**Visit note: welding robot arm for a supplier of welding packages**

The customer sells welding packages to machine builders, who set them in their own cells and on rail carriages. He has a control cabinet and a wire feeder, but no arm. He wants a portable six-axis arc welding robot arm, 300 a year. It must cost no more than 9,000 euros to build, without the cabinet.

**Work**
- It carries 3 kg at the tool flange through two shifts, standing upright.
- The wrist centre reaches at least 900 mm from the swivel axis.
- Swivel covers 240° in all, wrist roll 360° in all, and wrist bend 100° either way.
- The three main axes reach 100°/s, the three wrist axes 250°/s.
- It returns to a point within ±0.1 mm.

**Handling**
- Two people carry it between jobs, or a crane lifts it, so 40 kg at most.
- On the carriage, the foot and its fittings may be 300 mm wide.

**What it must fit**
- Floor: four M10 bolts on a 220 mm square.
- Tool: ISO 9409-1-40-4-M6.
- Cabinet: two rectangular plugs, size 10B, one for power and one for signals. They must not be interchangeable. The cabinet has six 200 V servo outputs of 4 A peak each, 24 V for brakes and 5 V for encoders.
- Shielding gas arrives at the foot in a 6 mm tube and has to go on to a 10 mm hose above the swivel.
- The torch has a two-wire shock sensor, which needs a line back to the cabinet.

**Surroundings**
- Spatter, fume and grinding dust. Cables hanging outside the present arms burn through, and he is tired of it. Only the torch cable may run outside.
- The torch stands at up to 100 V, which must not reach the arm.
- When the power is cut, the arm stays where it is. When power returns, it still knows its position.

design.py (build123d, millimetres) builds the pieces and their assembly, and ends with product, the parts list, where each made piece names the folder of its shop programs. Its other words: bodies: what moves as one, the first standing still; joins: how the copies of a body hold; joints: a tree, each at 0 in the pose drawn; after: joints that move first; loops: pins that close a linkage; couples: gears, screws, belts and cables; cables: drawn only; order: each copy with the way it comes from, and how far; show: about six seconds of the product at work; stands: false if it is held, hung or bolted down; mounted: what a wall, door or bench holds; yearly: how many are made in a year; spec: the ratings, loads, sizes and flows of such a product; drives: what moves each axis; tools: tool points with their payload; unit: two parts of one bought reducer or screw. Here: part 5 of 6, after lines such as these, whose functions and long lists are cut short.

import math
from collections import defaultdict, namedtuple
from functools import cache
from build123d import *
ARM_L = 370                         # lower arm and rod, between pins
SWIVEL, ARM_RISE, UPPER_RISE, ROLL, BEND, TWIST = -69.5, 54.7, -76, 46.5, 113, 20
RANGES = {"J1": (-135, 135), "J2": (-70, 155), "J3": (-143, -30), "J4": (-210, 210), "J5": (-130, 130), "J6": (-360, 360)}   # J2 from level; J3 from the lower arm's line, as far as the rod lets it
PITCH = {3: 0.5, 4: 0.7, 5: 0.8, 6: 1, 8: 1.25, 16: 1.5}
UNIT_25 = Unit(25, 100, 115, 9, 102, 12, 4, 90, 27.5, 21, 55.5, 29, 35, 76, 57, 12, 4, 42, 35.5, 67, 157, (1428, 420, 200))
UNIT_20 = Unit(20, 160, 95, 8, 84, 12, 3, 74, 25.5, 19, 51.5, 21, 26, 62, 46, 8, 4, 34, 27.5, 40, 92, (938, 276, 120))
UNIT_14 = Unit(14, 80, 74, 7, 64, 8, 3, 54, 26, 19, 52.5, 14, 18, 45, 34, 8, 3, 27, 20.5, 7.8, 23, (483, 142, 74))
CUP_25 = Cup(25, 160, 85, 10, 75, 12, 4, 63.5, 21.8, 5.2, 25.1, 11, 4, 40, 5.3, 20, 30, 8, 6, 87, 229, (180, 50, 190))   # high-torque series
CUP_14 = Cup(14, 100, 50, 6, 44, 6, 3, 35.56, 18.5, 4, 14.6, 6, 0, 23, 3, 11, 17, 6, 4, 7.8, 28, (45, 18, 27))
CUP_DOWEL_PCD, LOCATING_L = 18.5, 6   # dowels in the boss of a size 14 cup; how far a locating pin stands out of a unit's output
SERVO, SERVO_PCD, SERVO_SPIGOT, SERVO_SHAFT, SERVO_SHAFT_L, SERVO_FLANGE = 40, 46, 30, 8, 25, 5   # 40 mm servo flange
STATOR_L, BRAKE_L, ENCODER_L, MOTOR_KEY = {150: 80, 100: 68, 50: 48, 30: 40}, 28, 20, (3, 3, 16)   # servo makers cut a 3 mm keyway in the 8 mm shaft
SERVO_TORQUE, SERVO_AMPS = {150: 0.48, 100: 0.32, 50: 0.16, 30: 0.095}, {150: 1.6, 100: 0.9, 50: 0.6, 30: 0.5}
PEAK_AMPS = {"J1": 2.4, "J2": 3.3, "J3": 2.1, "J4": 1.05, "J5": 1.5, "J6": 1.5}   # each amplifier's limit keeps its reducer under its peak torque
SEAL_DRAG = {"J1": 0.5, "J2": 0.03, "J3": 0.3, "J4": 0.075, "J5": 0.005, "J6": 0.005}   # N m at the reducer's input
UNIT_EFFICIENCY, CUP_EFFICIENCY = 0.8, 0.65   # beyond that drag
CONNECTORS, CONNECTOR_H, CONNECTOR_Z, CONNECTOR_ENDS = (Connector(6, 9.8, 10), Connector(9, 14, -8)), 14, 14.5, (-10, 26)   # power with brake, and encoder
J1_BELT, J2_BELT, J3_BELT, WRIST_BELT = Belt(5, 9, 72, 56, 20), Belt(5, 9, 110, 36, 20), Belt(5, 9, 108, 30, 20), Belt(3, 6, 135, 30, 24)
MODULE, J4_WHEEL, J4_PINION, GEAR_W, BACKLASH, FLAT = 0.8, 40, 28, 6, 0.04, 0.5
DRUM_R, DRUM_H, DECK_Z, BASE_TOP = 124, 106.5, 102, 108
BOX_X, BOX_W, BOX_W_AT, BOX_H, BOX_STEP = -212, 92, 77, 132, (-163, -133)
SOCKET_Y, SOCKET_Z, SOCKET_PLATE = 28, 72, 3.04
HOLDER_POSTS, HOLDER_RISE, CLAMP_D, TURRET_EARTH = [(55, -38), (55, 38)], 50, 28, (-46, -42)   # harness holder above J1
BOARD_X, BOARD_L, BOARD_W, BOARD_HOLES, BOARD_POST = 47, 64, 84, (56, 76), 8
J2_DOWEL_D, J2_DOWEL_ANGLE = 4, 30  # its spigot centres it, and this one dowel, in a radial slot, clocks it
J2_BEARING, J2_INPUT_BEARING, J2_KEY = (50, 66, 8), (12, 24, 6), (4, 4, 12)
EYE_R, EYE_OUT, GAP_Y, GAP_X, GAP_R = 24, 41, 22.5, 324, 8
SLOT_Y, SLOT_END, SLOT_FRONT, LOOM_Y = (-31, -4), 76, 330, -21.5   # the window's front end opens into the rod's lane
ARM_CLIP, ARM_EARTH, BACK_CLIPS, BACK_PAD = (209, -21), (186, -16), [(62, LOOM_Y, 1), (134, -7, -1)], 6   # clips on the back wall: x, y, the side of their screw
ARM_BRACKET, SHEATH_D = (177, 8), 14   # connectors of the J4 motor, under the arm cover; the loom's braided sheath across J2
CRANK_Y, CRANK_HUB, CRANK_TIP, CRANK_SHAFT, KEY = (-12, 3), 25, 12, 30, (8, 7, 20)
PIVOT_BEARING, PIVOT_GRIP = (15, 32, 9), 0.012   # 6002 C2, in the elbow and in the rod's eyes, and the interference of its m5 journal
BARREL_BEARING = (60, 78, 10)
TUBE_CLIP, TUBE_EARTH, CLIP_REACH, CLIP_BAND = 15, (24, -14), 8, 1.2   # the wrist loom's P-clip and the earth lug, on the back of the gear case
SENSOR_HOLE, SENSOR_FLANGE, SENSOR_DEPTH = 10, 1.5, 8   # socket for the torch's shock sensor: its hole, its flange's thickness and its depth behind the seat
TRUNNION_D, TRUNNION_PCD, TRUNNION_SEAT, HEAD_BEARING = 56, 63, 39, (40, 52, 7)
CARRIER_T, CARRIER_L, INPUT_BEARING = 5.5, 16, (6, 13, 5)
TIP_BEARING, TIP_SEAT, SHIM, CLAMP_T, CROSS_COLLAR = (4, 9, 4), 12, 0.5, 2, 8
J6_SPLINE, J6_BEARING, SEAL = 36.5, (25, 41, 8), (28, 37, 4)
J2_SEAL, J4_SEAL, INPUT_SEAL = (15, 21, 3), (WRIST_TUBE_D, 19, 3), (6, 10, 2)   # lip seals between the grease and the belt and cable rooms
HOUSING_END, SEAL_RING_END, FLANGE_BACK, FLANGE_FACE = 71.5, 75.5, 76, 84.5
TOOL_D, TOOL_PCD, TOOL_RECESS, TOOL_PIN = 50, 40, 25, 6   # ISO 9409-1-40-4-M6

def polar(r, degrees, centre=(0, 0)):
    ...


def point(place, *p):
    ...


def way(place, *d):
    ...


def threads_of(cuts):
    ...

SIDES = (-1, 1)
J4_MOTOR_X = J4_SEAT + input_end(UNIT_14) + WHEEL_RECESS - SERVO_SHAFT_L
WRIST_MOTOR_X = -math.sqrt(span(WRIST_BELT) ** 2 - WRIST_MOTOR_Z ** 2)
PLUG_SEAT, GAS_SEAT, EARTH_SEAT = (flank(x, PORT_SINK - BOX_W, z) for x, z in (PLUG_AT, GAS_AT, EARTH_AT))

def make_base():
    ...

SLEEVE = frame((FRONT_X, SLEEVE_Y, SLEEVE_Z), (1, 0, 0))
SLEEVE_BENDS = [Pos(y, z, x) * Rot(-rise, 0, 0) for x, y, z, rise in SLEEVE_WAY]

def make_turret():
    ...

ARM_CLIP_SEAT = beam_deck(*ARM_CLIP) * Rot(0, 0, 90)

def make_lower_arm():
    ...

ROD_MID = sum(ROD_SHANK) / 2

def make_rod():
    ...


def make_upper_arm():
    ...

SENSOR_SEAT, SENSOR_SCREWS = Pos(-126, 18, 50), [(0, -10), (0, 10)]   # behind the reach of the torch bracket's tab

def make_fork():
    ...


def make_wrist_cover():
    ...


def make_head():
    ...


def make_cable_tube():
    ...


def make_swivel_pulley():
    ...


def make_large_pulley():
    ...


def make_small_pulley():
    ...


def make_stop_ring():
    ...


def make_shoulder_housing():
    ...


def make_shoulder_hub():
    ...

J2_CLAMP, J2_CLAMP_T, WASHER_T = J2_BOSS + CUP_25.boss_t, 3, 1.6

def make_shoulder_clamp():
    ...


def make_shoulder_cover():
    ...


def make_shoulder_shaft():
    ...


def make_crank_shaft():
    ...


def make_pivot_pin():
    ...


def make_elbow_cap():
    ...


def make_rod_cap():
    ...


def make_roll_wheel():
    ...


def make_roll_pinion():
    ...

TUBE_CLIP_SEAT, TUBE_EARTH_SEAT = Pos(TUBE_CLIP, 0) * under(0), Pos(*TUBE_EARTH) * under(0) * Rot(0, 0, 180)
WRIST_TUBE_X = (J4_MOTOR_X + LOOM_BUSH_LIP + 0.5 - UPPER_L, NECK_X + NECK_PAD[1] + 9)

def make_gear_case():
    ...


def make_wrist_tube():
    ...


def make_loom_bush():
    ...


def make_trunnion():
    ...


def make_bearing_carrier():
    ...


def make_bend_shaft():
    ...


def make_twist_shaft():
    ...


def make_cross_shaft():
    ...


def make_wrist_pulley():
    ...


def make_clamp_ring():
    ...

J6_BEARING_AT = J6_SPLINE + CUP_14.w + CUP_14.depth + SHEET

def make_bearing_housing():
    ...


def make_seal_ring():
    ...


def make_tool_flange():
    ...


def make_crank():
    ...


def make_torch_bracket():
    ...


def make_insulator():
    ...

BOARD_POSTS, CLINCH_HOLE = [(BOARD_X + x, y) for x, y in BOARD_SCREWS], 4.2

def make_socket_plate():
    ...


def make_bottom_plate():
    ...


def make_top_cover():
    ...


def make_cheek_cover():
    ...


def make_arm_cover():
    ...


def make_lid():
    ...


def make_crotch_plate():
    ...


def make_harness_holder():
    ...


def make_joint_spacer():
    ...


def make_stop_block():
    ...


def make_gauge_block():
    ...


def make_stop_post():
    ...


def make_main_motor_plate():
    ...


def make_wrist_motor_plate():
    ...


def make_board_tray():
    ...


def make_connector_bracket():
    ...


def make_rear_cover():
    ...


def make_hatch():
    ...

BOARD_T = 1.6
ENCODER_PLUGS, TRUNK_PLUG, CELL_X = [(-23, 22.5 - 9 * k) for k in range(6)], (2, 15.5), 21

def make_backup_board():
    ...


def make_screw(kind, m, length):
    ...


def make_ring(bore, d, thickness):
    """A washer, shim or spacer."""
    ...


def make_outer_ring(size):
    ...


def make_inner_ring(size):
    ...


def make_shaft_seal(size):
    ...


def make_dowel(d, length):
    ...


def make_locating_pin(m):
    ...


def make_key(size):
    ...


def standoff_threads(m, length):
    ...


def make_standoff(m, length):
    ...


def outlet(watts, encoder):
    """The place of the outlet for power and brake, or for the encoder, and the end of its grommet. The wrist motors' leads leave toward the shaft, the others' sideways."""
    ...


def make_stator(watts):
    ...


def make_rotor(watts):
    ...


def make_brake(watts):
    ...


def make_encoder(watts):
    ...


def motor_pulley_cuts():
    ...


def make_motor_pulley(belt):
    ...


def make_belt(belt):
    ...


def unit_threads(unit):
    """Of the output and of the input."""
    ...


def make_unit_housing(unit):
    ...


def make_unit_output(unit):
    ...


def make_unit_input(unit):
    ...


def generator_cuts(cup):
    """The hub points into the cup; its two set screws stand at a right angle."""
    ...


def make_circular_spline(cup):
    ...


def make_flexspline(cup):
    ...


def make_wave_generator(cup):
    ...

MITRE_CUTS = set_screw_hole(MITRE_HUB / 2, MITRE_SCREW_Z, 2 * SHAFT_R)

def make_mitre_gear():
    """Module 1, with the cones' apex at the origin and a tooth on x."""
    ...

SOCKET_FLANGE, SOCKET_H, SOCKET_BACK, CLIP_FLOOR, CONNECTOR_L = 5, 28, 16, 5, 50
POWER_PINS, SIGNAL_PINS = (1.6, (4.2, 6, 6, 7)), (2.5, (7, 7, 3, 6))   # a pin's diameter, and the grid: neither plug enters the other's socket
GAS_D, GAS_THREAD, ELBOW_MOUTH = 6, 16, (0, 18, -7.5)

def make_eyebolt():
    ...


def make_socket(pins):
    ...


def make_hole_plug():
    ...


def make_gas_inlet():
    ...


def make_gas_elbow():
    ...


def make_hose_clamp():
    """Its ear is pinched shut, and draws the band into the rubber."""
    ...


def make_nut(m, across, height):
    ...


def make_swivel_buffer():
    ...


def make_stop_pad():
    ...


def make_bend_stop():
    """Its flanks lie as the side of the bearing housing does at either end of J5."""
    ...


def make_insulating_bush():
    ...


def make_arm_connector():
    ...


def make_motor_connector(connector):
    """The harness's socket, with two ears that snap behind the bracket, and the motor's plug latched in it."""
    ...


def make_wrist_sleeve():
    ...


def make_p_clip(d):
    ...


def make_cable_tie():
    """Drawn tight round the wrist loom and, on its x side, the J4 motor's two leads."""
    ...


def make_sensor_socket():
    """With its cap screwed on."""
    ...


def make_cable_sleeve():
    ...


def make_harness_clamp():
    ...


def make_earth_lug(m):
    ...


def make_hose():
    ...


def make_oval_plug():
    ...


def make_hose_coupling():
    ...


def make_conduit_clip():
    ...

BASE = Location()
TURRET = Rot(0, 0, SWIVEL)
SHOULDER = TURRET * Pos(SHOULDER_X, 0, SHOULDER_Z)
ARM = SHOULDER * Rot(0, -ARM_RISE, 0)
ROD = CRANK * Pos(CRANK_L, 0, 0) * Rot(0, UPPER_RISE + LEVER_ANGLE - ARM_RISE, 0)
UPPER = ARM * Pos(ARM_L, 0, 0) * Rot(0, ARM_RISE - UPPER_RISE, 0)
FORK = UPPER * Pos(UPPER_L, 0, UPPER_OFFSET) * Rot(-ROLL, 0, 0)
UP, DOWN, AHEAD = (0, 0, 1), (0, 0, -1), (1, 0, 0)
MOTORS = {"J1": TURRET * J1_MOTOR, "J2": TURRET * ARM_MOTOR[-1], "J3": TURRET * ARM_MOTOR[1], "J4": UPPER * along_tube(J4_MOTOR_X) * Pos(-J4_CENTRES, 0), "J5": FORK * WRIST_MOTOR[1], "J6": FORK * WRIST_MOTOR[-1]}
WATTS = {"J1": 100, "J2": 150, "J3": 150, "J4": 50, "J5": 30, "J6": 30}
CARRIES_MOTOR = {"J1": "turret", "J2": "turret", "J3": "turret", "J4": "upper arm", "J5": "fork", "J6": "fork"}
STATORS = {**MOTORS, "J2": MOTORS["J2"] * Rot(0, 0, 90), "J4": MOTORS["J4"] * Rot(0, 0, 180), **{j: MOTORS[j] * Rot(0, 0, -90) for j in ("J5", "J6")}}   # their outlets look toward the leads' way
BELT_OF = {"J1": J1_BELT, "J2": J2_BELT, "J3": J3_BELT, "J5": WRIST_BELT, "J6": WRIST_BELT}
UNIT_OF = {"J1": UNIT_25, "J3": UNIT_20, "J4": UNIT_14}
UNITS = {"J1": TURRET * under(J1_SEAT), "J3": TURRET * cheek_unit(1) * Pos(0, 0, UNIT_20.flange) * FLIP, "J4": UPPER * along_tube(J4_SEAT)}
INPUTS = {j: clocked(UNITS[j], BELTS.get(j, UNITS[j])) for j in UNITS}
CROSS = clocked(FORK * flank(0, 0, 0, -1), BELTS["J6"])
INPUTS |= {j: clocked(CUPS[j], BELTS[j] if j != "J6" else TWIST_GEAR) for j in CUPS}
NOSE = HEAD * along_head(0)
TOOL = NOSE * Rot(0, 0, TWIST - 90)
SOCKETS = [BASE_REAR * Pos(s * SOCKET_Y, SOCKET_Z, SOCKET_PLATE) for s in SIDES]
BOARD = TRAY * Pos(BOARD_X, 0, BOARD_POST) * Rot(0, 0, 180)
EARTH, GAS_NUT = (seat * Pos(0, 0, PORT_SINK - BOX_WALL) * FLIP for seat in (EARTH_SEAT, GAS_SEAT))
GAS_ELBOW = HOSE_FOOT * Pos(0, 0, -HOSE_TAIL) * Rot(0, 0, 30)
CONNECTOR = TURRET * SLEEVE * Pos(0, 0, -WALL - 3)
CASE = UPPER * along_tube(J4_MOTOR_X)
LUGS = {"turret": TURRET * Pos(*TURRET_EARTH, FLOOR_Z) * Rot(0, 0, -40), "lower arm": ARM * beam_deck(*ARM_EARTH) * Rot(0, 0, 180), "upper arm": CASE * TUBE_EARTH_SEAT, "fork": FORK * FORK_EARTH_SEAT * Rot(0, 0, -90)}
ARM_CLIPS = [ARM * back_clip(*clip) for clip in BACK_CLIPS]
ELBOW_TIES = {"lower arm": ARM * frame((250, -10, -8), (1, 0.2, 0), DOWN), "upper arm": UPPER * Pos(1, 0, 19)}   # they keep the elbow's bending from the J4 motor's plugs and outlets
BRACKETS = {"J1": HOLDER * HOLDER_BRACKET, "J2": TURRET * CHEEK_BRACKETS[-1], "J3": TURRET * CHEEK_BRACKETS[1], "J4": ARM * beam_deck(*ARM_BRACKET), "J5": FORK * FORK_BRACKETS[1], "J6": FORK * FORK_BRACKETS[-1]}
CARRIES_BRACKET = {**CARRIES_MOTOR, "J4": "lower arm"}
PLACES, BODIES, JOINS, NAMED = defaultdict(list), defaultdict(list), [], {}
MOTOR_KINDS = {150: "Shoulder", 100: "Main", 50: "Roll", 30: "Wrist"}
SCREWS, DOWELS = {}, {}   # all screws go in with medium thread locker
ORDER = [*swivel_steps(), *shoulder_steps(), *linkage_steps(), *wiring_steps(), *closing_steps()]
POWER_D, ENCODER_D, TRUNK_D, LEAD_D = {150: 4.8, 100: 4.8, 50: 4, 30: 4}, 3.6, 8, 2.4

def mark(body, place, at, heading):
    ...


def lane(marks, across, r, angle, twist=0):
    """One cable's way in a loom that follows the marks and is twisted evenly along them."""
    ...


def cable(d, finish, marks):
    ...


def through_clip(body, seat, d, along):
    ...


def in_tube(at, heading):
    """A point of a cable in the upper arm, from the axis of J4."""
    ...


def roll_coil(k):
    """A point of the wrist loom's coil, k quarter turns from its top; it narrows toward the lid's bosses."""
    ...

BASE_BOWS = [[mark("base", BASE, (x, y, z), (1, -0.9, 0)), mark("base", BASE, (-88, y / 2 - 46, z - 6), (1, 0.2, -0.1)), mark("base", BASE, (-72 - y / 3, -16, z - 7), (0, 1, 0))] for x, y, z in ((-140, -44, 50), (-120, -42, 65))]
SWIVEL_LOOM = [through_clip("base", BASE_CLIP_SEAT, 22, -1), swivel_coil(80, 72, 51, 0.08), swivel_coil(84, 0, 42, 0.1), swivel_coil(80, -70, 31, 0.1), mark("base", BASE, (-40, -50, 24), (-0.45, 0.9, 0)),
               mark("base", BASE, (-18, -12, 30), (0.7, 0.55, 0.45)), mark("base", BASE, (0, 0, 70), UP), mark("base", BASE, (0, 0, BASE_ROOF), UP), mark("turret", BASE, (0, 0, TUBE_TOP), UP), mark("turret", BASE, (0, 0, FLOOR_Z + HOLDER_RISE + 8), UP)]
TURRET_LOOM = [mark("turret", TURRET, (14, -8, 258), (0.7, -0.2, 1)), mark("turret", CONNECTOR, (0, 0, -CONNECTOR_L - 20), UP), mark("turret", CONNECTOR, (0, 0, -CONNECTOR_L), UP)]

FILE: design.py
# J2: in a braided sheath, the loom leaves the sleeve level and bows through the barrel in a lane of its own beside the crank. It is 157 long from the mouth to the first clip, which are 139 apart at most.
# At J2 = 155 the bow passes under the window's end, and turns on a radius of 20. In the beam the loom is clipped to the back wall, out of the reach of crank and rod.
ARM_LOOM = [mark("turret", CONNECTOR, (0, 0, 0), UP), mark("turret", CONNECTOR, (0, 0, 7), UP), *[mark("turret", TURRET * SLEEVE * bend, (0, 0, 0), (-lean, 0, 1)) for bend, lean in zip(SLEEVE_BENDS, (0.1, 0))],
            mark("turret", SHOULDER, (-12, LOOM_Y, -36), (1, 0, 0.9)), *[through_clip("lower arm", seat, SHEATH_D, side) for seat, (*_, side) in zip(ARM_CLIPS, BACK_CLIPS)]]
# J3: between its two ties the loom bows to one side in the beam, and the elbow draws on this slack as it straightens. The J4 motor's leads, on the inside of the bend, are 146 long there and need 143 at most.
ELBOW_LOOM = [through_clip("lower arm", ARM * ARM_CLIP_SEAT, 12, -1), mark("lower arm", ELBOW_TIES["lower arm"], (0, 0, 0), UP), mark("lower arm", ARM, (288, 19, 1), (1, 0, 0.15)),
              mark("lower arm", ARM, (GAP_X + 4, 0, 6), (1, -0.1, 0)), *[mark("upper arm", ELBOW_TIES["upper arm"], (0, 0, z), UP) for z in (-5, 5)]]
# J4: the six leads are laced flat, 11.4 x 8, and greased. From their clip on the gear case they run back beside the motor, lie in four and three quarter loose turns behind it,
# and run through these, the bush and the wrist tube to the sleeve in the fork: 1170 free, 180 degrees a metre.
COIL_R, COIL_PITCH = 27.5, 9
ROLL_LEGS = [in_tube((28, 12, -20), (1, 0.2, 0.1)), in_tube((72, TUBE_CLIP, -19), AHEAD), through_clip("upper arm", CASE * TUBE_CLIP_SEAT, 12, -1), in_tube((72, TUBE_CLIP, 19), (-1, 0, 0)), in_tube((20, 19, 20), (-1, 0, 0))]
ROLL_COIL = [roll_coil(k) for k in range(20)]
WRIST_LOOM = [in_tube((-47, 9, 18), (0, -1, 0.15)), in_tube((-29, -7, 9), (1, 0, -0.4)), in_tube((8, 1, 2), (1, 0.1, -0.1)), in_tube((J4_MOTOR_X - 8, 0, 0), AHEAD), mark("fork", FORK, (WRIST_TUBE_X[1] + 7, 0, 0), AHEAD)]


def swivel_lane(r, angle):
    return lane(SWIVEL_LOOM, Vector(UP), r, angle, SWIVEL)


def turret_lane(r, angle):
    return lane(TURRET_LOOM, way(TURRET, 0, 1, 0), r, angle)


def arm_lane(r, angle):
    return lane(ARM_LOOM, way(TURRET, 0, 1, 0), r, angle)


def elbow_lane(r, angle):
    return lane(ELBOW_LOOM + ROLL_LEGS, way(UPPER, 0, 1, 0), r, angle)


def wrist_lane(r, angle):
    """In the coil, the loom's flat side faces along the axis."""
    coil = [lane([m], way(UPPER, 0, *polar(1, 90 * k + 90)), r, angle)[0] for k, m in enumerate(ROLL_COIL)]
    return [*coil, *lane(WRIST_LOOM, way(UPPER, 0, 1, 0), r, angle, -ROLL)]


def by_connector(axis, encoder, at, heading):
    """A point of a cable, from a connector's middle in its bracket."""
    return mark(CARRIES_BRACKET[axis], BRACKETS[axis] * Pos(0, CONNECTORS[encoder].y, CONNECTOR_Z), at, heading)


def to_socket(axis, encoder):
    """From the last clamp of its loom to a motor's socket."""
    s, near = -1 if axis in ("J2", "J6") else 1, lambda *where: by_connector(axis, encoder, *where)
    if axis == "J1":
        marks = [near((-22, -6, 34), (-1, 0.6, 0)), near((-40, 0, 17), DOWN)]
    elif axis in ("J2", "J3"):
        marks = [mark("turret", TURRET, (8, s * 34, 238 + 8 * s + 6 * encoder), (0.2, s, 0.2 * s))]
    elif axis == "J4":
        marks = []
    else:
        marks = [mark("fork", FORK, (-192, s * y, s * (4 - 8 * encoder)), (0, s, 0)) for y in (20, 36)] + [mark("fork", FORK, (-175, s * 53, -s * (9 - 3 * encoder)), (1, 0, -s * 0.5 * (1 - encoder)))]
    return [*marks, near((CONNECTOR_ENDS[0], 0, 0), AHEAD)]


def flying_lead(axis, encoder):
    """From a motor's outlet to its plug."""
    s, near, back = -1 if axis in ("J2", "J6") else 1, lambda *where: by_connector(axis, encoder, *where), (-1, 0, 0)
    front = CONNECTOR_ENDS[1]
    if axis == "J1":
        marks = [near((front + 24, -24, 10 + 8 * encoder), (0, 1, -0.4))]
    elif axis in ("J2", "J3"):
        marks = [mark("turret", TURRET, (66, 4, 210), (0, 1, 0))] * (axis == "J3" and encoder)
        marks += [mark("turret", TURRET, (40, s * 68, 226), (0, s, 0.4 * s)), *[near((x, 17 * s, 28), AHEAD) for x in (-4, front)], near((front + 16.5, 8.5 * s, 14), (0, -17 * s, -28))]
    elif axis == "J4":
        marks = [in_tube((37, 2, -27), (-1, 0.1, 0))] * (not encoder) + [(body, at, -heading) for body, at, heading in elbow_lane(7, 287 - 34 * encoder)[len(ELBOW_LOOM) - 1:0:-1]]
    else:
        through_fork = [((-132, -6, 6), (1, 0.8, 0)), ((-103, 19, -7), (1, 1, -0.4))] if encoder else [((-131, 27.5, 3), (1, 0, -0.45)), ((-103, 27, -22), (1, 0.15, -0.8))]
        marks = [*[mark("fork", FORK * Rot(90 - 90 * s, 0, 0), *m) for m in through_fork], near((front + 12.5, 0, -14), UP)]
    return [mark(CARRIES_MOTOR[axis], STATORS[axis] * outlet(WATTS[axis], encoder)[1], (0, 0, 0), UP), *marks, near((front, 0, 0), back)]


def motor_cables(axis, encoder):
    """From the base to a motor's socket, and the motor's own lead; those of J4 to J6 also part at the arm connector."""
    k = list(MOTORS).index(axis)
    n = 2 * k + encoder
    start = mark("base", BOARD, (*ENCODER_PLUGS[k], BOARD_T + 6), UP) if encoder else mark("base", SOCKETS[0], (7 * (k % 2) - 3.5, 14 * (k // 2) - 14, -SOCKET_BACK), DOWN)
    runs = [[start, *lane(BASE_BOWS[encoder], Vector(UP), 5, 60 * k), *swivel_lane(8.3, 30 * n)]]
    if k >= 3:
        runs[0] += turret_lane(4.4, 60 * n)
        runs.append(arm_lane(4.4, 60 * n))
    if k >= 4:
        runs[1] += elbow_lane(2.8, 90 * n + 45) + wrist_lane(2.8, 90 * n + 45)
    runs[-1] += to_socket(axis, encoder)
    return [cable(ENCODER_D if encoder else POWER_D[WATTS[axis]], "grey plastic" if encoder else "black rubber", marks) for marks in (*runs, flying_lead(axis, encoder))]


def at_lug(body, way_in):
    """The barrel of a link's earth lug, which takes the lead that comes and the one that goes on."""
    return mark(body, LUGS[body], (18, 0, 2.9), (-way_in, 0, 0))


STUD = [mark("base", EARTH, (18, 0, 3.9), (s, 0, 0)) for s in SIDES]
AT_CASE = len(ELBOW_LOOM) + 2   # the mark of the gear case's clip
EARTH_LEADS = [   # from the signal socket to the power socket, to the stud in the base, and on from link to link
    [mark("base", SOCKETS[1], (0, 22, -SOCKET_BACK), DOWN), mark("base", BASE, (BOX_X + 34, 0, SOCKET_Z + 26), (0, 1, 0)), mark("base", SOCKETS[0], (0, 25, -SOCKET_BACK), UP)],
    [mark("base", SOCKETS[0], (0, 22, -SOCKET_BACK), DOWN), mark("base", BASE, (-155, -50, 92), (0.3, -1, 0)), STUD[0]],
    [STUD[1], mark("base", BASE, (-130, -66, 72), (1, 0.2, -0.5)), *BASE_BOWS[1][1:], *swivel_lane(4.4, 0), mark("turret", TURRET, (-10, -36, 212), (0, -1, -0.6)), mark("turret", TURRET, (-12, -66, 165), (-0.1, -0.1, -1)), at_lug("turret", 1)],
    [at_lug("turret", -1), mark("turret", TURRET, (-6, -66, 170), (0.1, 0.1, 1)), *turret_lane(1.2, 0)],
    [*arm_lane(1.2, 0), at_lug("lower arm", 1)],
    [at_lug("lower arm", -1), mark("lower arm", ARM, (158, -20, -12), (0, -0.3, 1)), mark("lower arm", ARM, (172, -20, -3), (1, 0, -0.2)), *elbow_lane(4.5, 180)[:AT_CASE - 1], in_tube((85, -2, -15), (1, -0.1, 0)), at_lug("upper arm", 1)],
    [at_lug("upper arm", -1), in_tube((86, -3, -16), (-1, 0, -0.3)), in_tube((78, 7, -22), (0.2, 1, 0)), *elbow_lane(4.5, 180)[AT_CASE:], *wrist_lane(4.5, 180), mark("fork", FORK, (-194, 28, 6), (0, 1, 0)), at_lug("fork", 1)]]
CABLES = [
    *[run for axis in MOTORS for encoder in (0, 1) for run in motor_cables(axis, encoder)], *[cable(LEAD_D, "green plastic", marks) for marks in EARTH_LEADS],
    cable(TRUNK_D, "grey plastic", [mark("base", SOCKETS[1], (0, 0, -SOCKET_BACK), DOWN), mark("base", BOARD, (*TRUNK_PLUG, BOARD_T + 9), DOWN)]),
    cable(GAS_D, "blue plastic", [mark("base", GAS_SEAT, (0, 0, -GAS_THREAD - 4), DOWN), mark("base", BASE, (-112, -32, 38), (1, 0.8, 0.1)), *SWIVEL_LOOM,
                                  mark("turret", TURRET, (-36, 36, 238), (-1, 0.6, -0.1)), mark("turret", TURRET, (-88, 56, 222), (-1, 0, -0.1)), mark("turret", GAS_ELBOW, ELBOW_MOUTH, (0, -1, 0))]),
    cable(LEAD_D, "black rubber", [mark("base", SOCKETS[0], (0, -21, -SOCKET_BACK), DOWN), *BASE_BOWS[0], *swivel_lane(4.4, 180), *turret_lane(1.2, 180)]),
    cable(SHEATH_D, "black rubber", ARM_LOOM[2:]),
    cable(LEAD_D, "black rubber", [*arm_lane(1.2, 180), *elbow_lane(4.5, 0), *wrist_lane(4.5, 0), *[mark("fork", FORK, (WRIST_MOTOR_X + s * 20, 12, 0), AHEAD) for s in SIDES], mark("fork", FORK * SENSOR_SEAT, (0, 0, -SENSOR_DEPTH), UP)])]

if __name__ == "__main__":
    assembly = Compound(children=[
        PLACES["Base"][0] * make_base(),  # Base-1
        PLACES["Turret"][0] * make_turret(),  # Turret-1
        PLACES["Lower arm"][0] * make_lower_arm(),  # Lower arm-1
        PLACES["Rod"][0] * make_rod(),  # Rod-1
        PLACES["Upper arm"][0] * make_upper_arm(),  # Upper arm-1
        PLACES["Fork"][0] * make_fork(),  # Fork-1
        *[at * make_wrist_cover() for at in PLACES["Wrist cover"]],  # Wrist cover
        PLACES["Head"][0] * make_head(),  # Head-1
        PLACES["Cable tube"][0] * make_cable_tube(),  # Cable tube-1
        PLACES["Wrist tube"][0] * make_wrist_tube(),  # Wrist tube-1
        PLACES["Loom bush"][0] * make_loom_bush(),  # Loom bush-1
        PLACES["Swivel pulley"][0] * make_swivel_pulley(),  # Swivel pulley-1
        PLACES["Large pulley"][0] * make_large_pulley(),  # Large pulley-1
        PLACES["Small pulley"][0] * make_small_pulley(),  # Small pulley-1
        *[at * make_wrist_pulley() for at in PLACES["Wrist pulley"]],  # Wrist pulley
        PLACES["Shoulder housing"][0] * make_shoulder_housing(),  # Shoulder housing-1
        PLACES["Shoulder cover"][0] * make_shoulder_cover(),  # Shoulder cover-1
        PLACES["Shoulder hub"][0] * make_shoulder_hub(),  # Shoulder hub-1
        PLACES["Shoulder clamp"][0] * make_shoulder_clamp(),  # Shoulder clamp-1
        PLACES["Shoulder shaft"][0] * make_shoulder_shaft(),  # Shoulder shaft-1
        PLACES["Stop ring"][0] * make_stop_ring(),  # Stop ring-1
        PLACES["Crank shaft"][0] * make_crank_shaft(),  # Crank shaft-1
        PLACES["Crank"][0] * make_crank(),  # Crank-1
        *[at * make_pivot_pin() for at in PLACES["Pivot pin"]],  # Pivot pin
        *[at * make_elbow_cap() for at in PLACES["Elbow cap"]],  # Elbow cap
        *[at * make_rod_cap() for at in PLACES["Rod cap"]],  # Rod cap
        PLACES["Roll wheel"][0] * make_roll_wheel(),  # Roll wheel-1
        PLACES["Roll pinion"][0] * make_roll_pinion(),  # Roll pinion-1
        *[at * make_trunnion() for at in PLACES["Trunnion"]],  # Trunnion
        *[at * make_bearing_carrier() for at in PLACES["Bearing carrier"]],  # Bearing carrier
        PLACES["Bend shaft"][0] * make_bend_shaft(),  # Bend shaft-1
        PLACES["Twist shaft"][0] * make_twist_shaft(),  # Twist shaft-1
        PLACES["Cross shaft"][0] * make_cross_shaft(),  # Cross shaft-1
        *[at * make_clamp_ring() for at in PLACES["Clamp ring"]],  # Clamp ring
        PLACES["Bearing housing"][0] * make_bearing_housing(),  # Bearing housing-1
        PLACES["Seal ring"][0] * make_seal_ring(),  # Seal ring-1
        PLACES["Tool flange"][0] * make_tool_flange(),  # Tool flange-1
        PLACES["Insulator"][0] * make_insulator(),  # Insulator-1
        PLACES["Torch bracket"][0] * make_torch_bracket(),  # Torch bracket-1
        *[at * make_stop_block() for at in PLACES["Stop block"]],  # Stop block
        PLACES["Socket plate"][0] * make_socket_plate(),  # Socket plate-1
        PLACES["Bottom plate"][0] * make_bottom_plate(),  # Bottom plate-1
        PLACES["Top cover"][0] * make_top_cover(),  # Top cover-1
        PLACES["Rear cover"][0] * make_rear_cover(),  # Rear cover-1
        *[at * make_cheek_cover() for at in PLACES["Cheek cover"]],  # Cheek cover
        PLACES["Arm cover"][0] * make_arm_cover(),  # Arm cover-1
        PLACES["Lid"][0] * make_lid(),  # Lid-1
        PLACES["Hatch"][0] * make_hatch(),  # Hatch-1
        PLACES["Crotch plate"][0] * make_crotch_plate(),  # Crotch plate-1
        PLACES["Board tray"][0] * make_board_tray(),  # Board tray-1
        PLACES["Harness holder"][0] * make_harness_holder(),  # Harness holder-1

        *[at * make_connector_bracket() for at in PLACES["Connector bracket"]],  # Connector bracket
        PLACES["Joint spacer"][0] * make_joint_spacer(),  # Joint spacer-1
        *[at * make_main_motor_plate() for at in PLACES["Main motor plate"]],  # Main motor plate
        *[at * make_wrist_motor_plate() for at in PLACES["Wrist motor plate"]],  # Wrist motor plate
        PLACES["Gear case"][0] * make_gear_case(),  # Gear case-1
        PLACES["Stop post"][0] * make_stop_post(),  # Stop post-1
        PLACES["Gauge block"][0] * make_gauge_block(),  # Gauge block-1
        PLACES["Backup board"][0] * make_backup_board(),  # Backup board-1
        *[at * make_screw("ISO4762", 8, 25) for at in PLACES["Cap screw M8x25"]],  # Cap screw M8x25
        PLACES["Cap screw M8x35"][0] * make_screw("ISO4762", 8, 35),  # Cap screw M8x35-1
        *[at * make_screw("ISO4762", 5, 16) for at in PLACES["Cap screw M5x16"]],  # Cap screw M5x16
        *[at * make_screw("ISO4762", 3, 6) for at in PLACES["Cap screw M3x6"]],  # Cap screw M3x6
        *[at * make_screw("ISO4762", 4, 20) for at in PLACES["Cap screw M4x20"]],  # Cap screw M4x20
        *[at * make_screw("ISO4762", 4, 16) for at in PLACES["Cap screw M4x16"]],  # Cap screw M4x16
        *[at * make_screw("ISO4762", 3, 8) for at in PLACES["Cap screw M3x8"]],  # Cap screw M3x8
        *[at * make_screw("ISO4026", 3, 5) for at in PLACES["Set screw M3x5"]],  # Set screw M3x5
        *[at * make_screw("ISO4762", 4, 10) for at in PLACES["Cap screw M4x10"]],  # Cap screw M4x10
        *[at * make_screw("ISO4762", 4, 12) for at in PLACES["Cap screw M4x12"]],  # Cap screw M4x12
        *[at * make_screw("ISO7380", 4, 8) for at in PLACES["Button screw M4x8"]],  # Button screw M4x8
        *[at * make_screw("ISO4762", 3, 16) for at in PLACES["Cap screw M3x16"]],  # Cap screw M3x16
        *[at * make_screw("ISO4762", 6, 16) for at in PLACES["Cap screw M6x16"]],  # Cap screw M6x16
        *[at * make_screw("ISO4762", 6, 20) for at in PLACES["Cap screw M6x20"]],  # Cap screw M6x20
        PLACES["Set screw M4x5"][0] * make_screw("ISO4026", 4, 5),  # Set screw M4x5-1
        PLACES["Set screw M4x6"][0] * make_screw("ISO4026", 4, 6),  # Set screw M4x6-1
        *[at * make_screw("ISO4762", 4, 14) for at in PLACES["Cap screw M4x14"]],  # Cap screw M4x14
        *[at * make_screw("ISO4762", 3, 10) for at in PLACES["Cap screw M3x10"]],  # Cap screw M3x10
        *[at * make_screw("ISO4026", 3, 4) for at in PLACES["Set screw M3x4"]],  # Set screw M3x4
        *[at * make_screw("ISO7380", 3, 6) for at in PLACES["Button screw M3x6"]],  # Button screw M3x6
        *[at * make_screw("ISO4762", 3, 30) for at in PLACES["Cap screw M3x30"]],  # Cap screw M3x30
        *[at * make_screw("ISO4026", 3, 8) for at in PLACES["Set screw M3x8"]],  # Set screw M3x8
        *[at * make_screw("ISO4762", 6, 25) for at in PLACES["Cap screw M6x25"]],  # Cap screw M6x25
        *[at * make_screw("ISO7380", 3, 10) for at in PLACES["Button screw M3x10"]],  # Button screw M3x10
        *[at * make_screw("ISO7380", 6, 25) for at in PLACES["Button screw M6x25"]],  # Button screw M6x25
        *[at * make_screw("ISO7380", 4, 6) for at in PLACES["Button screw M4x6"]],  # Button screw M4x6
        *[at * make_screw("ISO4762", 3, 5) for at in PLACES["Cap screw M3x5"]],  # Cap screw M3x5
        *[at * make_screw("ISO7380", 4, 10) for at in PLACES["Button screw M4x10"]],  # Button screw M4x10
        *[at * make_screw("ISO4762", 6, 35) for at in PLACES["Cap screw M6x35"]],  # Cap screw M6x35
        *[at * make_stator(150) for at in PLACES["Shoulder motor stator"]],  # Shoulder motor stator
        *[at * make_rotor(150) for at in PLACES["Shoulder motor rotor"]],  # Shoulder motor rotor
        *[at * make_brake(150) for at in PLACES["Shoulder motor brake"]],  # Shoulder motor brake
        *[at * make_encoder(150) for at in PLACES["Shoulder motor encoder"]],  # Shoulder motor encoder
        PLACES["Main motor stator"][0] * make_stator(100),  # Main motor stator-1
        PLACES["Main motor rotor"][0] * make_rotor(100),  # Main motor rotor-1
        PLACES["Main motor brake"][0] * make_brake(100),  # Main motor brake-1
        PLACES["Main motor encoder"][0] * make_encoder(100),  # Main motor encoder-1
        PLACES["Roll motor stator"][0] * make_stator(50),  # Roll motor stator-1
        PLACES["Roll motor rotor"][0] * make_rotor(50),  # Roll motor rotor-1
        PLACES["Roll motor brake"][0] * make_brake(50),  # Roll motor brake-1
        PLACES["Roll motor encoder"][0] * make_encoder(50),  # Roll motor encoder-1
        *[at * make_stator(30) for at in PLACES["Wrist motor stator"]],  # Wrist motor stator
        *[at * make_rotor(30) for at in PLACES["Wrist motor rotor"]],  # Wrist motor rotor
        *[at * make_brake(30) for at in PLACES["Wrist motor brake"]],  # Wrist motor brake
        *[at * make_encoder(30) for at in PLACES["Wrist motor encoder"]],  # Wrist motor encoder
        PLACES["Reducer 25 housing"][0] * make_unit_housing(UNIT_25),  # Reducer 25 housing-1
        PLACES["Reducer 25 output"][0] * make_unit_output(UNIT_25),  # Reducer 25 output-1
        PLACES["Reducer 25 input"][0] * make_unit_input(UNIT_25),  # Reducer 25 input-1
        PLACES["Reducer 20 housing"][0] * make_unit_housing(UNIT_20),  # Reducer 20 housing-1
        PLACES["Reducer 20 output"][0] * make_unit_output(UNIT_20),  # Reducer 20 output-1
        PLACES["Reducer 20 input"][0] * make_unit_input(UNIT_20),  # Reducer 20 input-1
        PLACES["Reducer 14 housing"][0] * make_unit_housing(UNIT_14),  # Reducer 14 housing-1
        PLACES["Reducer 14 output"][0] * make_unit_output(UNIT_14),  # Reducer 14 output-1
        PLACES["Reducer 14 input"][0] * make_unit_input(UNIT_14),  # Reducer 14 input-1
        PLACES["Circular spline 25"][0] * make_circular_spline(CUP_25),  # Circular spline 25-1
        PLACES["Flexspline 25"][0] * make_flexspline(CUP_25),  # Flexspline 25-1
        PLACES["Wave generator 25"][0] * make_wave_generator(CUP_25),  # Wave generator 25-1
        *[at * make_circular_spline(CUP_14) for at in PLACES["Circular spline 14"]],  # Circular spline 14
        *[at * make_flexspline(CUP_14) for at in PLACES["Flexspline 14"]],  # Flexspline 14
        *[at * make_wave_generator(CUP_14) for at in PLACES["Wave generator 14"]],  # Wave generator 14
        *[at * make_outer_ring(PIVOT_BEARING) for at in PLACES["Pivot bearing outer ring"]],  # Pivot bearing outer ring
        *[at * make_inner_ring(PIVOT_BEARING) for at in PLACES["Pivot bearing inner ring"]],  # Pivot bearing inner ring
        PLACES["Generator bearing outer ring"][0] * make_outer_ring(J2_INPUT_BEARING),  # Generator bearing outer ring-1
        PLACES["Generator bearing inner ring"][0] * make_inner_ring(J2_INPUT_BEARING),  # Generator bearing inner ring-1
        *[at * make_outer_ring(INPUT_BEARING) for at in PLACES["Input bearing outer ring"]],  # Input bearing outer ring
        *[at * make_inner_ring(INPUT_BEARING) for at in PLACES["Input bearing inner ring"]],  # Input bearing inner ring
        PLACES["Tip bearing outer ring"][0] * make_outer_ring(TIP_BEARING),  # Tip bearing outer ring-1
        PLACES["Tip bearing inner ring"][0] * make_inner_ring(TIP_BEARING),  # Tip bearing inner ring-1
        PLACES["Barrel bearing outer ring"][0] * make_outer_ring(BARREL_BEARING),  # Barrel bearing outer ring-1
        PLACES["Barrel bearing inner ring"][0] * make_inner_ring(BARREL_BEARING),  # Barrel bearing inner ring-1
        *[at * make_outer_ring(HEAD_BEARING) for at in PLACES["Head bearing outer ring"]],  # Head bearing outer ring
        *[at * make_inner_ring(HEAD_BEARING) for at in PLACES["Head bearing inner ring"]],  # Head bearing inner ring
        PLACES["Shoulder bearing outer ring"][0] * make_outer_ring(J2_BEARING),  # Shoulder bearing outer ring-1
        PLACES["Shoulder bearing inner ring"][0] * make_inner_ring(J2_BEARING),  # Shoulder bearing inner ring-1
        PLACES["Flange bearing outer ring"][0] * make_outer_ring(J6_BEARING),  # Flange bearing outer ring-1
        PLACES["Flange bearing inner ring"][0] * make_inner_ring(J6_BEARING),  # Flange bearing inner ring-1
        PLACES["Shaft seal"][0] * make_shaft_seal(SEAL),  # Shaft seal-1
        PLACES["Generator seal"][0] * make_shaft_seal(J2_SEAL),  # Generator seal-1
        PLACES["Tube seal"][0] * make_shaft_seal(J4_SEAL),  # Tube seal-1
        *[at * make_shaft_seal(INPUT_SEAL) for at in PLACES["Input seal"]],  # Input seal
        PLACES["Swivel belt"][0] * make_belt(J1_BELT),  # Swivel belt-1
        PLACES["Shoulder belt"][0] * make_belt(J2_BELT),  # Shoulder belt-1
        PLACES["Elbow belt"][0] * make_belt(J3_BELT),  # Elbow belt-1
        *[at * make_belt(WRIST_BELT) for at in PLACES["Wrist belt"]],  # Wrist belt
        *[at * make_motor_pulley(J1_BELT) for at in PLACES["Main motor pulley"]],  # Main motor pulley
        *[at * make_motor_pulley(WRIST_BELT) for at in PLACES["Wrist motor pulley"]],  # Wrist motor pulley
        *[at * make_mitre_gear() for at in PLACES["Mitre gear"]],  # Mitre gear
        *[at * make_ring(6, 8, SHIM) for at in PLACES["Shim"]],  # Shim
        PLACES["Large shim"][0] * make_ring(11, 16, SHIM),  # Large shim-1
        PLACES["Barrel shim"][0] * make_ring(60, 65, SHIM),  # Barrel shim-1
        *[at * make_ring(40, 43.5, SHIM) for at in PLACES["Head shim"]],  # Head shim
        *[at * make_ring(27, 31.8, SHIM) for at in PLACES["Elbow shim"]],  # Elbow shim
        *[at * make_ring(3.2, 7, 0.5) for at in PLACES["Washer M3"]],  # Washer M3
        *[at * make_ring(4.3, 9, 0.8) for at in PLACES["Washer M4"]],  # Washer M4
        *[at * make_ring(5.3, 10, 1) for at in PLACES["Washer M5"]],  # Washer M5
        *[at * make_ring(6.4, 12, WASHER_T) for at in PLACES["Washer M6"]],  # Washer M6
        *[at * make_ring(6.4, 18, WASHER_T) for at in PLACES["Large washer M6"]],  # Large washer M6
        PLACES["Large key"][0] * make_key(KEY),  # Large key-1
        PLACES["Small key"][0] * make_key(J2_KEY),  # Small key-1
        *[at * make_key(MOTOR_KEY) for at in PLACES["Motor key"]],  # Motor key
        PLACES["Dowel"][0] * make_dowel(TOOL_PIN, 14),  # Dowel-1
        *[at * make_dowel(3, 8) for at in PLACES["Dowel 3x8"]],  # Dowel 3x8
        PLACES["Dowel 4x10"][0] * make_dowel(4, 10),  # Dowel 4x10-1
        PLACES["Dowel 4x12"][0] * make_dowel(J2_DOWEL_D, 12),  # Dowel 4x12-1
        PLACES["Locating pin M4"][0] * make_locating_pin(4),  # Locating pin M4-1
        PLACES["Locating pin M3"][0] * make_locating_pin(3),  # Locating pin M3-1
        *[at * make_insulating_bush() for at in PLACES["Insulating bush"]],  # Insulating bush
        *[at * make_standoff(4, HOLDER_RISE) for at in PLACES["Standoff M4x50"]],  # Standoff M4x50
        *[at * make_ring(3, CLINCH_HOLE, BOARD_POST) for at in PLACES["Board standoff"]],  # Board standoff
        PLACES["Earth stud"][0] * make_screw("ISO7380", 6, 16),  # Earth stud-1
        PLACES["Earth nut"][0] * make_nut(6, 10, 5.2),  # Earth nut-1
        *[at * make_ring(4.3, 8, 0.5) for at in PLACES["Earth lock washer M4"]],  # Earth lock washer M4
        PLACES["Earth lock washer M6"][0] * make_ring(6.4, 11, 0.7),  # Earth lock washer M6-1
        *[at * make_earth_lug(4) for at in PLACES["Earth lug M4"]],  # Earth lug M4
        PLACES["Earth lug M6"][0] * make_earth_lug(6),  # Earth lug M6-1
        PLACES["Harness clamp"][0] * make_harness_clamp(),  # Harness clamp-1
        *[at * make_p_clip(12) for at in PLACES["P-clip 12"]],  # P-clip 12
        *[at * make_p_clip(SHEATH_D) for at in PLACES["P-clip 14"]],  # P-clip 14
        PLACES["P-clip 22"][0] * make_p_clip(22),  # P-clip 22-1
        PLACES["Wrist sleeve"][0] * make_wrist_sleeve(),  # Wrist sleeve-1
        PLACES["Arm connector"][0] * make_arm_connector(),  # Arm connector-1
        *[at * make_motor_connector(CONNECTORS[0]) for at in PLACES["Power connector"]],  # Power connector
        *[at * make_motor_connector(CONNECTORS[1]) for at in PLACES["Encoder connector"]],  # Encoder connector
        *[at * make_swivel_buffer() for at in PLACES["Swivel buffer"]],  # Swivel buffer
        *[at * make_stop_pad() for at in PLACES["Stop pad"]],  # Stop pad
        PLACES["Bend stop"][0] * make_bend_stop(),  # Bend stop-1
        *[at * make_eyebolt() for at in PLACES["Eyebolt"]],  # Eyebolt
        PLACES["Socket"][0] * make_socket(POWER_PINS),  # Socket-1
        PLACES["Signal socket"][0] * make_socket(SIGNAL_PINS),  # Signal socket-1
        PLACES["Hole plug"][0] * make_hole_plug(),  # Hole plug-1
        PLACES["Oval plug"][0] * make_oval_plug(),  # Oval plug-1
        PLACES["Cable sleeve"][0] * make_cable_sleeve(),  # Cable sleeve-1
        PLACES["Sensor socket"][0] * make_sensor_socket(),  # Sensor socket-1
        PLACES["Gas inlet"][0] * make_gas_inlet(),  # Gas inlet-1
        PLACES["Gas nut"][0] * make_nut(16, 24, 8),  # Gas nut-1
        PLACES["Gas elbow"][0] * make_gas_elbow(),  # Gas elbow-1
        PLACES["Hose"][0] * make_hose(),  # Hose-1
        *[at * make_cable_tie() for at in PLACES["Cable tie"]],  # Cable tie
        PLACES["Hose clamp"][0] * make_hose_clamp(),  # Hose clamp-1
        *[at * make_conduit_clip() for at in PLACES["Conduit clip"]],  # Conduit clip
        PLACES["Hose coupling"][0] * make_hose_coupling(),  # Hose coupling-1
    ])

# ================================================================ product
WHITE, BLUE, BLACK, ANODISED = "#e9e2d6 paint", "#17405c paint", "blackened steel", "black anodised"
CAST, BAR, THIN, STEEL, GEAR_STEEL, MILD = "aluminium A356", "aluminium 6061-T6", "aluminium 5052-H32", "steel C45", "alloy steel 42CrMo4", "mild steel S235"
MADE = {
    "Base": (CAST, BLUE), "Turret": (CAST, WHITE), "Lower arm": (CAST, WHITE), "Rod": (CAST, WHITE), "Upper arm": (CAST, WHITE), "Fork": (CAST, WHITE), "Wrist cover": (CAST, WHITE), "Head": (CAST, WHITE),
    "Cable tube": (BAR, ANODISED), "Wrist tube": ("stainless steel 304", "stainless steel"), "Swivel pulley": (BAR, "aluminium"), "Large pulley": (BAR, "aluminium"), "Small pulley": (BAR, "aluminium"), "Wrist pulley": (BAR, "aluminium"),
    "Shoulder housing": (BAR, "aluminium"), "Shoulder cover": (BAR, "aluminium"), "Shoulder hub": (STEEL, "steel"), "Shoulder clamp": (STEEL, "steel"), "Shoulder shaft": (STEEL, "steel"),
    "Stop ring": (BAR, WHITE), "Crank shaft": (STEEL, "steel"), "Crank": (STEEL, WHITE), "Pivot pin": (STEEL, "steel"), "Elbow cap": (BAR, ANODISED), "Rod cap": (BAR, ANODISED),
    "Roll wheel": (GEAR_STEEL, "steel"), "Roll pinion": (GEAR_STEEL, "steel"), "Gear case": (BAR, "aluminium"), "Trunnion": (STEEL, "steel"), "Bearing carrier": (BAR, "aluminium"), "Bend shaft": (STEEL, "steel"), "Twist shaft": (STEEL, "steel"),
    "Cross shaft": (STEEL, "steel"), "Clamp ring": (STEEL, "steel"), "Bearing housing": (BAR, ANODISED), "Seal ring": (BAR, ANODISED), "Tool flange": (STEEL, BLACK),
    "Loom bush": ("acetal (POM)", "white plastic"), "Insulator": ("phenolic laminate", "black plastic"), "Torch bracket": (BAR, ANODISED), "Stop block": (MILD, BLACK), "Stop post": (MILD, BLACK), "Gauge block": (MILD, BLACK), "Socket plate": (MILD, BLUE), "Bottom plate": (MILD, "zinc steel"),
    "Top cover": (THIN, WHITE), "Rear cover": (THIN, WHITE), "Cheek cover": (THIN, WHITE), "Arm cover": (THIN, WHITE), "Lid": (THIN, WHITE), "Hatch": (THIN, WHITE), "Crotch plate": (THIN, WHITE),
    "Board tray": (MILD, "zinc steel"), "Harness holder": (MILD, "zinc steel"), "Connector bracket": (MILD, "zinc steel"), "Joint spacer": (MILD, "steel"), "Main motor plate": (MILD, "zinc steel"), "Wrist motor plate": (MILD, "zinc steel"), "Backup board": ("FR4", "green plastic")}


def bought(name, material, finish, grams, **more):
    return {"bought": name, "material": material, "finish": finish, "grams": grams, **more}


def male(m, length, pitch=None):
    return [{"male": True, "d": m, "pitch": pitch or PITCH[m], "from": [0, 0, 0], "to": [0, 0, -length]}]


def servo_pieces(watts, grams):
    name = f"AC servo motor {watts} W 200 V, {SERVO_TORQUE[watts]} N m, 6000 rpm, 40 mm flange, {'keyed shaft' if watts >= 100 else 'shaft with a flat'}, oil seal, 24 V spring brake, 17 bit absolute encoder and two flying leads of robot cable"
    looks = {"stator": ("aluminium and electrical steel", "black paint"), "rotor": ("steel", "steel"), "brake": ("steel", "steel"), "encoder": ("PBT", "red plastic")}
    return {f"{MOTOR_KINDS[watts]} motor {part}": bought(name, *look, g) for (part, look), g in zip(looks.items(), grams)}


def unit_pieces(unit):
    name = f"strain wave reducer, hollow unit {unit.size}, {unit.ratio} to 1, {unit.rated} N m, bore {unit.bore}"
    more = ({}, *({"threads": threads_of(cuts)} for cuts in unit_threads(unit)))
    return {f"Reducer {unit.size} {part}": bought(name, "steel", "steel", g, **m) for part, g, m in zip(("housing", "output", "input"), unit.grams, more)}


def cup_pieces(cup):
    name = f"strain wave reducer, cup set size {cup.size} with {'keyed' if cup.key else 'set-screw'} hub, {cup.ratio} to 1, {cup.rated} N m"
    more = ({}, {}, {"threads": threads_of(generator_cuts(cup))})
    return {f"{part} {cup.size}": bought(name, "steel", "steel", g, **m) for part, g, m in zip(("Circular spline", "Flexspline", "Wave generator"), cup.grams, more)}


def ring_pieces(piece, name, grams=None):
    return {f"{piece} {ring} ring": bought(name, "bearing steel", "ground steel", round(grams * share)) if grams else {"bought": name} for ring, share in (("outer", 0.7), ("inner", 0.3))}


def belt_piece(belt, grams):
    return bought(f"timing belt HTD {belt.pitch}M, {belt.width} wide, endless, {belt.teeth * belt.pitch} long, {belt.teeth} teeth", "rubber", "black rubber", grams, flexible=True)


def motor_pulley_piece(belt, grams):
    return bought(f"timing pulley HTD {belt.pitch}M, {belt.small} teeth, {belt.width} mm belt, bore {SERVO_SHAFT}{'' if belt is WRIST_BELT else ' with keyway'}", "aluminium", "aluminium", grams, threads=threads_of(motor_pulley_cuts()))


def seal_piece(size, grams):
    return bought("rotary shaft seal {} x {} x {}, nbr".format(*size), "rubber NBR", "black rubber", grams)


def buffer_piece(name, grams):
    return bought(f"polyurethane {name}, 90 Shore A", "polyurethane rubber", "black rubber", grams)


def socket_piece(insert):
    return bought(f"heavy-duty connector size 10B, bulkhead housing with earth contact and keyed male insert, {insert}", "aluminium", "zinc steel", 150)


# All ball bearings are ordered with seals. Those of the elbow and the rod are C2, 0 to 0.009: their two press fits take 0.015, so they run preloaded, without play.
# The others are C3, and their fits take up to 0.02 of that.
BOUGHT = {
    **{name: {"bought": size, "finish": "zinc steel" if "M6x35" in size else BLACK} for name, size in SCREWS.items()},
    **servo_pieces(150, (440, 135, 220, 60)), **servo_pieces(100, (360, 110, 220, 60)), **servo_pieces(50, (230, 75, 160, 50)), **servo_pieces(30, (180, 60, 160, 50)),
    **unit_pieces(UNIT_25), **unit_pieces(UNIT_20), **unit_pieces(UNIT_14), **cup_pieces(CUP_25), **cup_pieces(CUP_14),
    **ring_pieces("Pivot bearing", "BEARING 6002"), **ring_pieces("Generator bearing", "BEARING 6901"), **ring_pieces("Input bearing", "BEARING 686"), **ring_pieces("Tip bearing", "BEARING 684"),
    **ring_pieces("Barrel bearing", "thin section bearing 60 x 78 x 10, radial, sealed, C3, 11.4 kN", 104), **ring_pieces("Head bearing", "thin section bearing 40 x 52 x 7, radial, sealed, C3, 3.4 kN", 32),
    **ring_pieces("Shoulder bearing", "thin section bearing 50 x 66 x 8, four-point contact, sealed, 5 kN", 80),
    **ring_pieces("Flange bearing", "slim crossed roller bearing, bore 25, outside 41, 8 wide, 3.8 kN", 48),
    "Shaft seal": seal_piece(SEAL, 3), "Generator seal": seal_piece(J2_SEAL, 1.3), "Tube seal": seal_piece(J4_SEAL, 1.1), "Input seal": seal_piece(INPUT_SEAL, 0.3),
    "Swivel belt": belt_piece(J1_BELT, 12), "Shoulder belt": belt_piece(J2_BELT, 18), "Elbow belt": belt_piece(J3_BELT, 18), "Wrist belt": belt_piece(WRIST_BELT, 6),
    "Main motor pulley": motor_pulley_piece(J1_BELT, 24), "Wrist motor pulley": motor_pulley_piece(WRIST_BELT, 11),
    "Mitre gear": bought("mitre gear, module 1, 20 teeth, bore 6, hardened", "steel C45", "steel", 17, threads=threads_of(MITRE_CUTS)),
    "Shim": bought("precision shim 6 x 8 x 0.5", "steel", "steel", 0.1), "Large shim": bought("precision shim 11 x 16 x 0.5", "steel", "steel", 0.4),
    "Barrel shim": bought("precision shim 60 x 65 x 0.5", "steel", "steel", 1.9), "Head shim": bought("precision shim 40 x 43.5 x 0.5", "steel", "steel", 0.9), "Elbow shim": bought("precision shim 27 x 31.8 x 0.5", "steel", "steel", 0.9),
    **{f"Washer M{m}": {"bought": f"ISO7089 M{m}"} for m in (3, 4, 5, 6)}, "Large washer M6": bought("large washer ISO7093 M6, 18 x 1.6", "steel", "zinc steel", 2.8),
    "Large key": bought("parallel key DIN6885 A 8 x 7 x 20", "steel C45", "steel", 8), "Small key": bought("parallel key DIN6885 A 4 x 4 x 12", "steel C45", "steel", 1.4),
    "Motor key": bought("parallel key DIN6885 A 3 x 3 x 16", "steel C45", "steel", 1.1),
    **{name: bought(f"hardened dowel pin {d} m6 x {length}, steel, ISO 8734", "steel", "ground steel", round(0.006 * d * d * length, 1)) for name, (d, length) in DOWELS.items()},
    **{f"Locating pin M{m}": bought(f"hardened locating pin {m + 1} f7 x {LOCATING_L}, tapered tip, hexagon socket, M{m} x {m} stud", "steel", "ground steel", round(0.08 * m * m, 1), threads=male(m, m)) for m in (3, 4)},
    "Dowel": bought("insulating dowel pin 6 x 14, zirconia, m6", "ceramic", "white plastic", 2.4), "Insulating bush": bought("insulating collar bush for M6, 8 x 22, collar 17 x 3, glass-epoxy", "glass-epoxy laminate FR4", "black plastic", 2),
    "Standoff M4x50": bought("male-female hexagon standoff M4 x 50 + 8, 7 across flats, steel", "steel", "zinc steel", 15, threads=standoff_threads(4, HOLDER_RISE)), "Board standoff": {"bought": "STANDOFF M3x8"},
    "Earth stud": {"bought": "ISO7380 M6x16"}, "Earth nut": {"bought": "ISO4032 M6"},
    **{f"Earth lock washer M{m}": bought(f"toothed lock washer DIN6798 A {bore}", "spring steel", "zinc steel", grams) for m, bore, grams in ((4, 4.3, 0.12), (6, 6.4, 0.3))},
    **{f"Earth lug M{m}": bought(f"ring terminal M{m} for two 1.5 mm2 wires", "copper", "tin", m / 4) for m in (4, 6)},
    "Harness clamp": bought("split rubber cable clamp grommet for a 28 mm hole, grips 20 to 22", "rubber EPDM", "black rubber", 4),
    "Cable tie": bought("cable tie 3.6 x 100, nylon, cut to length", "PA6", "black plastic", 0.3),
    **{f"P-clip {d}": bought(f"P-clip for a {d} mm bundle, nylon", "PA6", "black plastic", round(d / 10)) for d in (12, SHEATH_D, 22)},
    "Wrist sleeve": bought("stepped rubber cable sleeve for a 13 mm tube, grips 11 to 12", "rubber NBR", "black rubber", 2),
    "Arm connector": bought("in-line circular connector, plug and socket, keyed, 55 pin, 250 V 5 A, shell bonded to its earth pin", "aluminium", "black anodised", 75),
    **{name: bought(f"keyed and latching wire-to-wire connector, {c.poles} pole, 4.14 mm pitch, 600 V 9 A, crimp contacts, snap-in panel socket with its plug", "PA6", "white plastic", c.poles)
       for name, c in zip(("Power connector", "Encoder connector"), CONNECTORS)},
    "Swivel buffer": buffer_piece("buffer block 30 x 20 x 25, counterbored for M5", 15), "Stop pad": buffer_piece("buffer pad 16 x 14 x 12", 3), "Bend stop": buffer_piece("buffer wedge, 28 wide", 32),
    "Eyebolt": bought("eye bolt DIN580 M8, 140 kg, steel C15E, zinc-plated", "forged steel C15E", "zinc steel", 47, threads=male(8, 13)),
    "Socket": socket_piece("42 pins, 250 V 10 A"), "Signal socket": socket_piece("18 pins"),
    "Hole plug": bought("snap-in blanking plug for a 25 mm hole in a 6 mm wall, nylon", "PA6", "black plastic", 2.5), "Oval plug": bought("oblong blanking grommet 32 x 16", "rubber EPDM", "black rubber", 2),
    "Cable sleeve": bought("curved rubber cable sleeve for a 22 mm hole, bore 14", "rubber EPDM", "black rubber", 18), "Sensor socket": bought("sealed panel socket for sensors, size M8, 3 pole, with two-hole flange, brass screw cap and loose mating plug", "brass", "chrome", 12),
    "Gas inlet": bought("bulkhead push-in fitting M16 x 1.5, for 6 mm tube", "brass", "chrome", 40, threads=male(16, GAS_THREAD)),
    "Gas nut": bought("thin nut ISO8675 M16 x 1.5", "brass", "chrome", 18, threads=[{"male": False, "d": 16, "pitch": PITCH[16], "from": [0, 0, 0], "to": [0, 0, 8]}]),
    "Gas elbow": bought("push-in elbow for 6 mm tube, with two barbs for 10 mm hose", "brass", "chrome", 22), "Hose clamp": bought("stepless ear clamp 14.5 to 17, band 7 x 0.6", "stainless steel 304", "stainless steel", 2.5),
    "Hose": bought("rubber elbow hose 22 x 10, with a grommet and a 16.5 mm tail", "rubber EPDM", "black rubber", 62), "Conduit clip": bought("conduit clip 16 mm, nylon", "PA6", "#c4c8cc plastic", 6),
    "Hose coupling": bought("crimp-on hose coupling for 22 mm hose, with union nut", "aluminium", "black anodised", 60)}


def hinge(name, on, moves, place, axis=UP, pose=None):
    return {"name": name, "type": "hinge", "on": on, "moves": moves, "at": list(place.position), "axis": list(way(place, *axis)), **({} if pose is None else {"range": [end - pose for end in RANGES[name]]})}


def drive(axis, speed):
    """What the motor gives through its gearing, less the drag of the seals: at its rated current, as far as the reducer bears it, and at the amplifier's limit."""
    gear, watts, first = REDUCERS[axis], WATTS[axis], BELT_OF[axis].big / BELT_OF[axis].small if axis in BELT_OF else J4_WHEEL / J4_PINION
    torque = lambda amps: (SERVO_TORQUE[watts] * amps / SERVO_AMPS[watts] * first - SEAL_DRAG[axis]) * gear.ratio * (UNIT_EFFICIENCY if axis in UNIT_OF else CUP_EFFICIENCY)
    return {"joint": axis, "by": [NAMED[f"{axis} stator"], NAMED[f"{axis} rotor"]], "rated": round(min(torque(SERVO_AMPS[watts]), gear.rated), 1), "peak": round(torque(PEAK_AMPS[axis]), 1), "speed": speed, "brake": True}


def belt_couple(axis, driver):
    return {"follows": f"{axis} motor", "drive": driver, "between": [NAMED[f"{axis} small wheel"], NAMED[f"{axis} large wheel"]], "belt": NAMED[f"{axis} belt"]}


RISING = (0, -1, 0)
REDUCERS = {**UNIT_OF, "J2": CUP_25, "J5": CUP_14, "J6": CUP_14}   # greased for life; the joint faces of their housings and of the gear case take liquid gasket
REDUCTION = {axis: REDUCERS[axis].ratio * (1 if axis in ("J4", "J6") else -1) for axis in MOTORS}   # signs: as the axes of each pair of hinges point

product = {
    "name": "Six-axis arc welding robot",
    "yearly": 300,
    "pieces": {**{name: {"folder": name.lower().replace(" ", "_"), "material": material, "finish": finish} for name, (material, finish) in MADE.items()}, **BOUGHT},
    "bodies": dict(BODIES),
    "joins": JOINS,
    "joints": [
        hinge("J1", "base", "turret", TURRET * Pos(0, 0, BASE_TOP), UP, SWIVEL),
        {**hinge("J2", "turret", "lower arm", SHOULDER, RISING, ARM_RISE), "after": {"J3": 90}},   # folded, the arm would reach into its own base
        hinge("J3", "lower arm", "upper arm", UPPER, RISING, UPPER_RISE - ARM_RISE),
        hinge("crank", "turret", "crank", SHOULDER, RISING), hinge("rod pin", "crank", "rod", ROD * Pos(0, ROD_MID, 0), RISING),
        hinge("J4", "upper arm", "fork", UNITS["J4"], DOWN, ROLL),
        {**hinge("J5", "fork", "head", FORK, (0, 1, 0), BEND), "after": {"J6": 90 - TWIST}},   # while the torch bracket's tab is within 80 degrees of facing the fork, the controller holds J5 to 110
        hinge("J6", "head", "flange", NOSE * Pos(0, 0, J6_BEARING_AT), UP, TWIST),
        *[hinge(f"{axis} input", "head" if axis == "J6" else CARRIES_MOTOR[axis], f"{axis} input", INPUTS[axis]) for axis in MOTORS], hinge("cross shaft", "head", "cross shaft", CROSS),
        *[hinge(f"{axis} motor", CARRIES_MOTOR[axis], f"{axis} motor", place) for axis, place in MOTORS.items()]],
    "loops": [{"between": ["rod", "upper arm"], "at": list(point(ROD, ARM_L, ROD_MID, 0)), "axis": list(way(ROD, *RISING))}],
    "couples": [
        *[{"follows": f"{axis} input", "drive": "crank" if axis == "J3" else axis, "ratio": ratio, "between": [NAMED[f"{axis} input"], NAMED[f"{axis} output"]], "unit": True} for axis, ratio in REDUCTION.items()],
        *[belt_couple(axis, f"{axis} input") for axis in ("J1", "J2", "J3", "J5")],
        {"follows": "J4 motor", "drive": "J4 input", "ratio": -J4_WHEEL / J4_PINION, "between": [NAMED["J4 small wheel"], NAMED["J4 large wheel"]]},
        {"follows": "cross shaft", "drive": "J6 input", "ratio": 1, "between": [NAMED["cross gear"], NAMED["J6 gear"]]}, belt_couple("J6", "cross shaft")],
    "drives": [
        drive("J1", 120), drive("J2", 120), {**drive("J3", 120), "with": "J2"}, drive("J4", 280), drive("J5", 280), {**drive("J6", 280), "with": "J5"}],
    "tools": [{"on": "Tool flange-1", "at": list(point(TOOL, 0, 0, FLANGE_FACE)), "payload_kg": 3}],
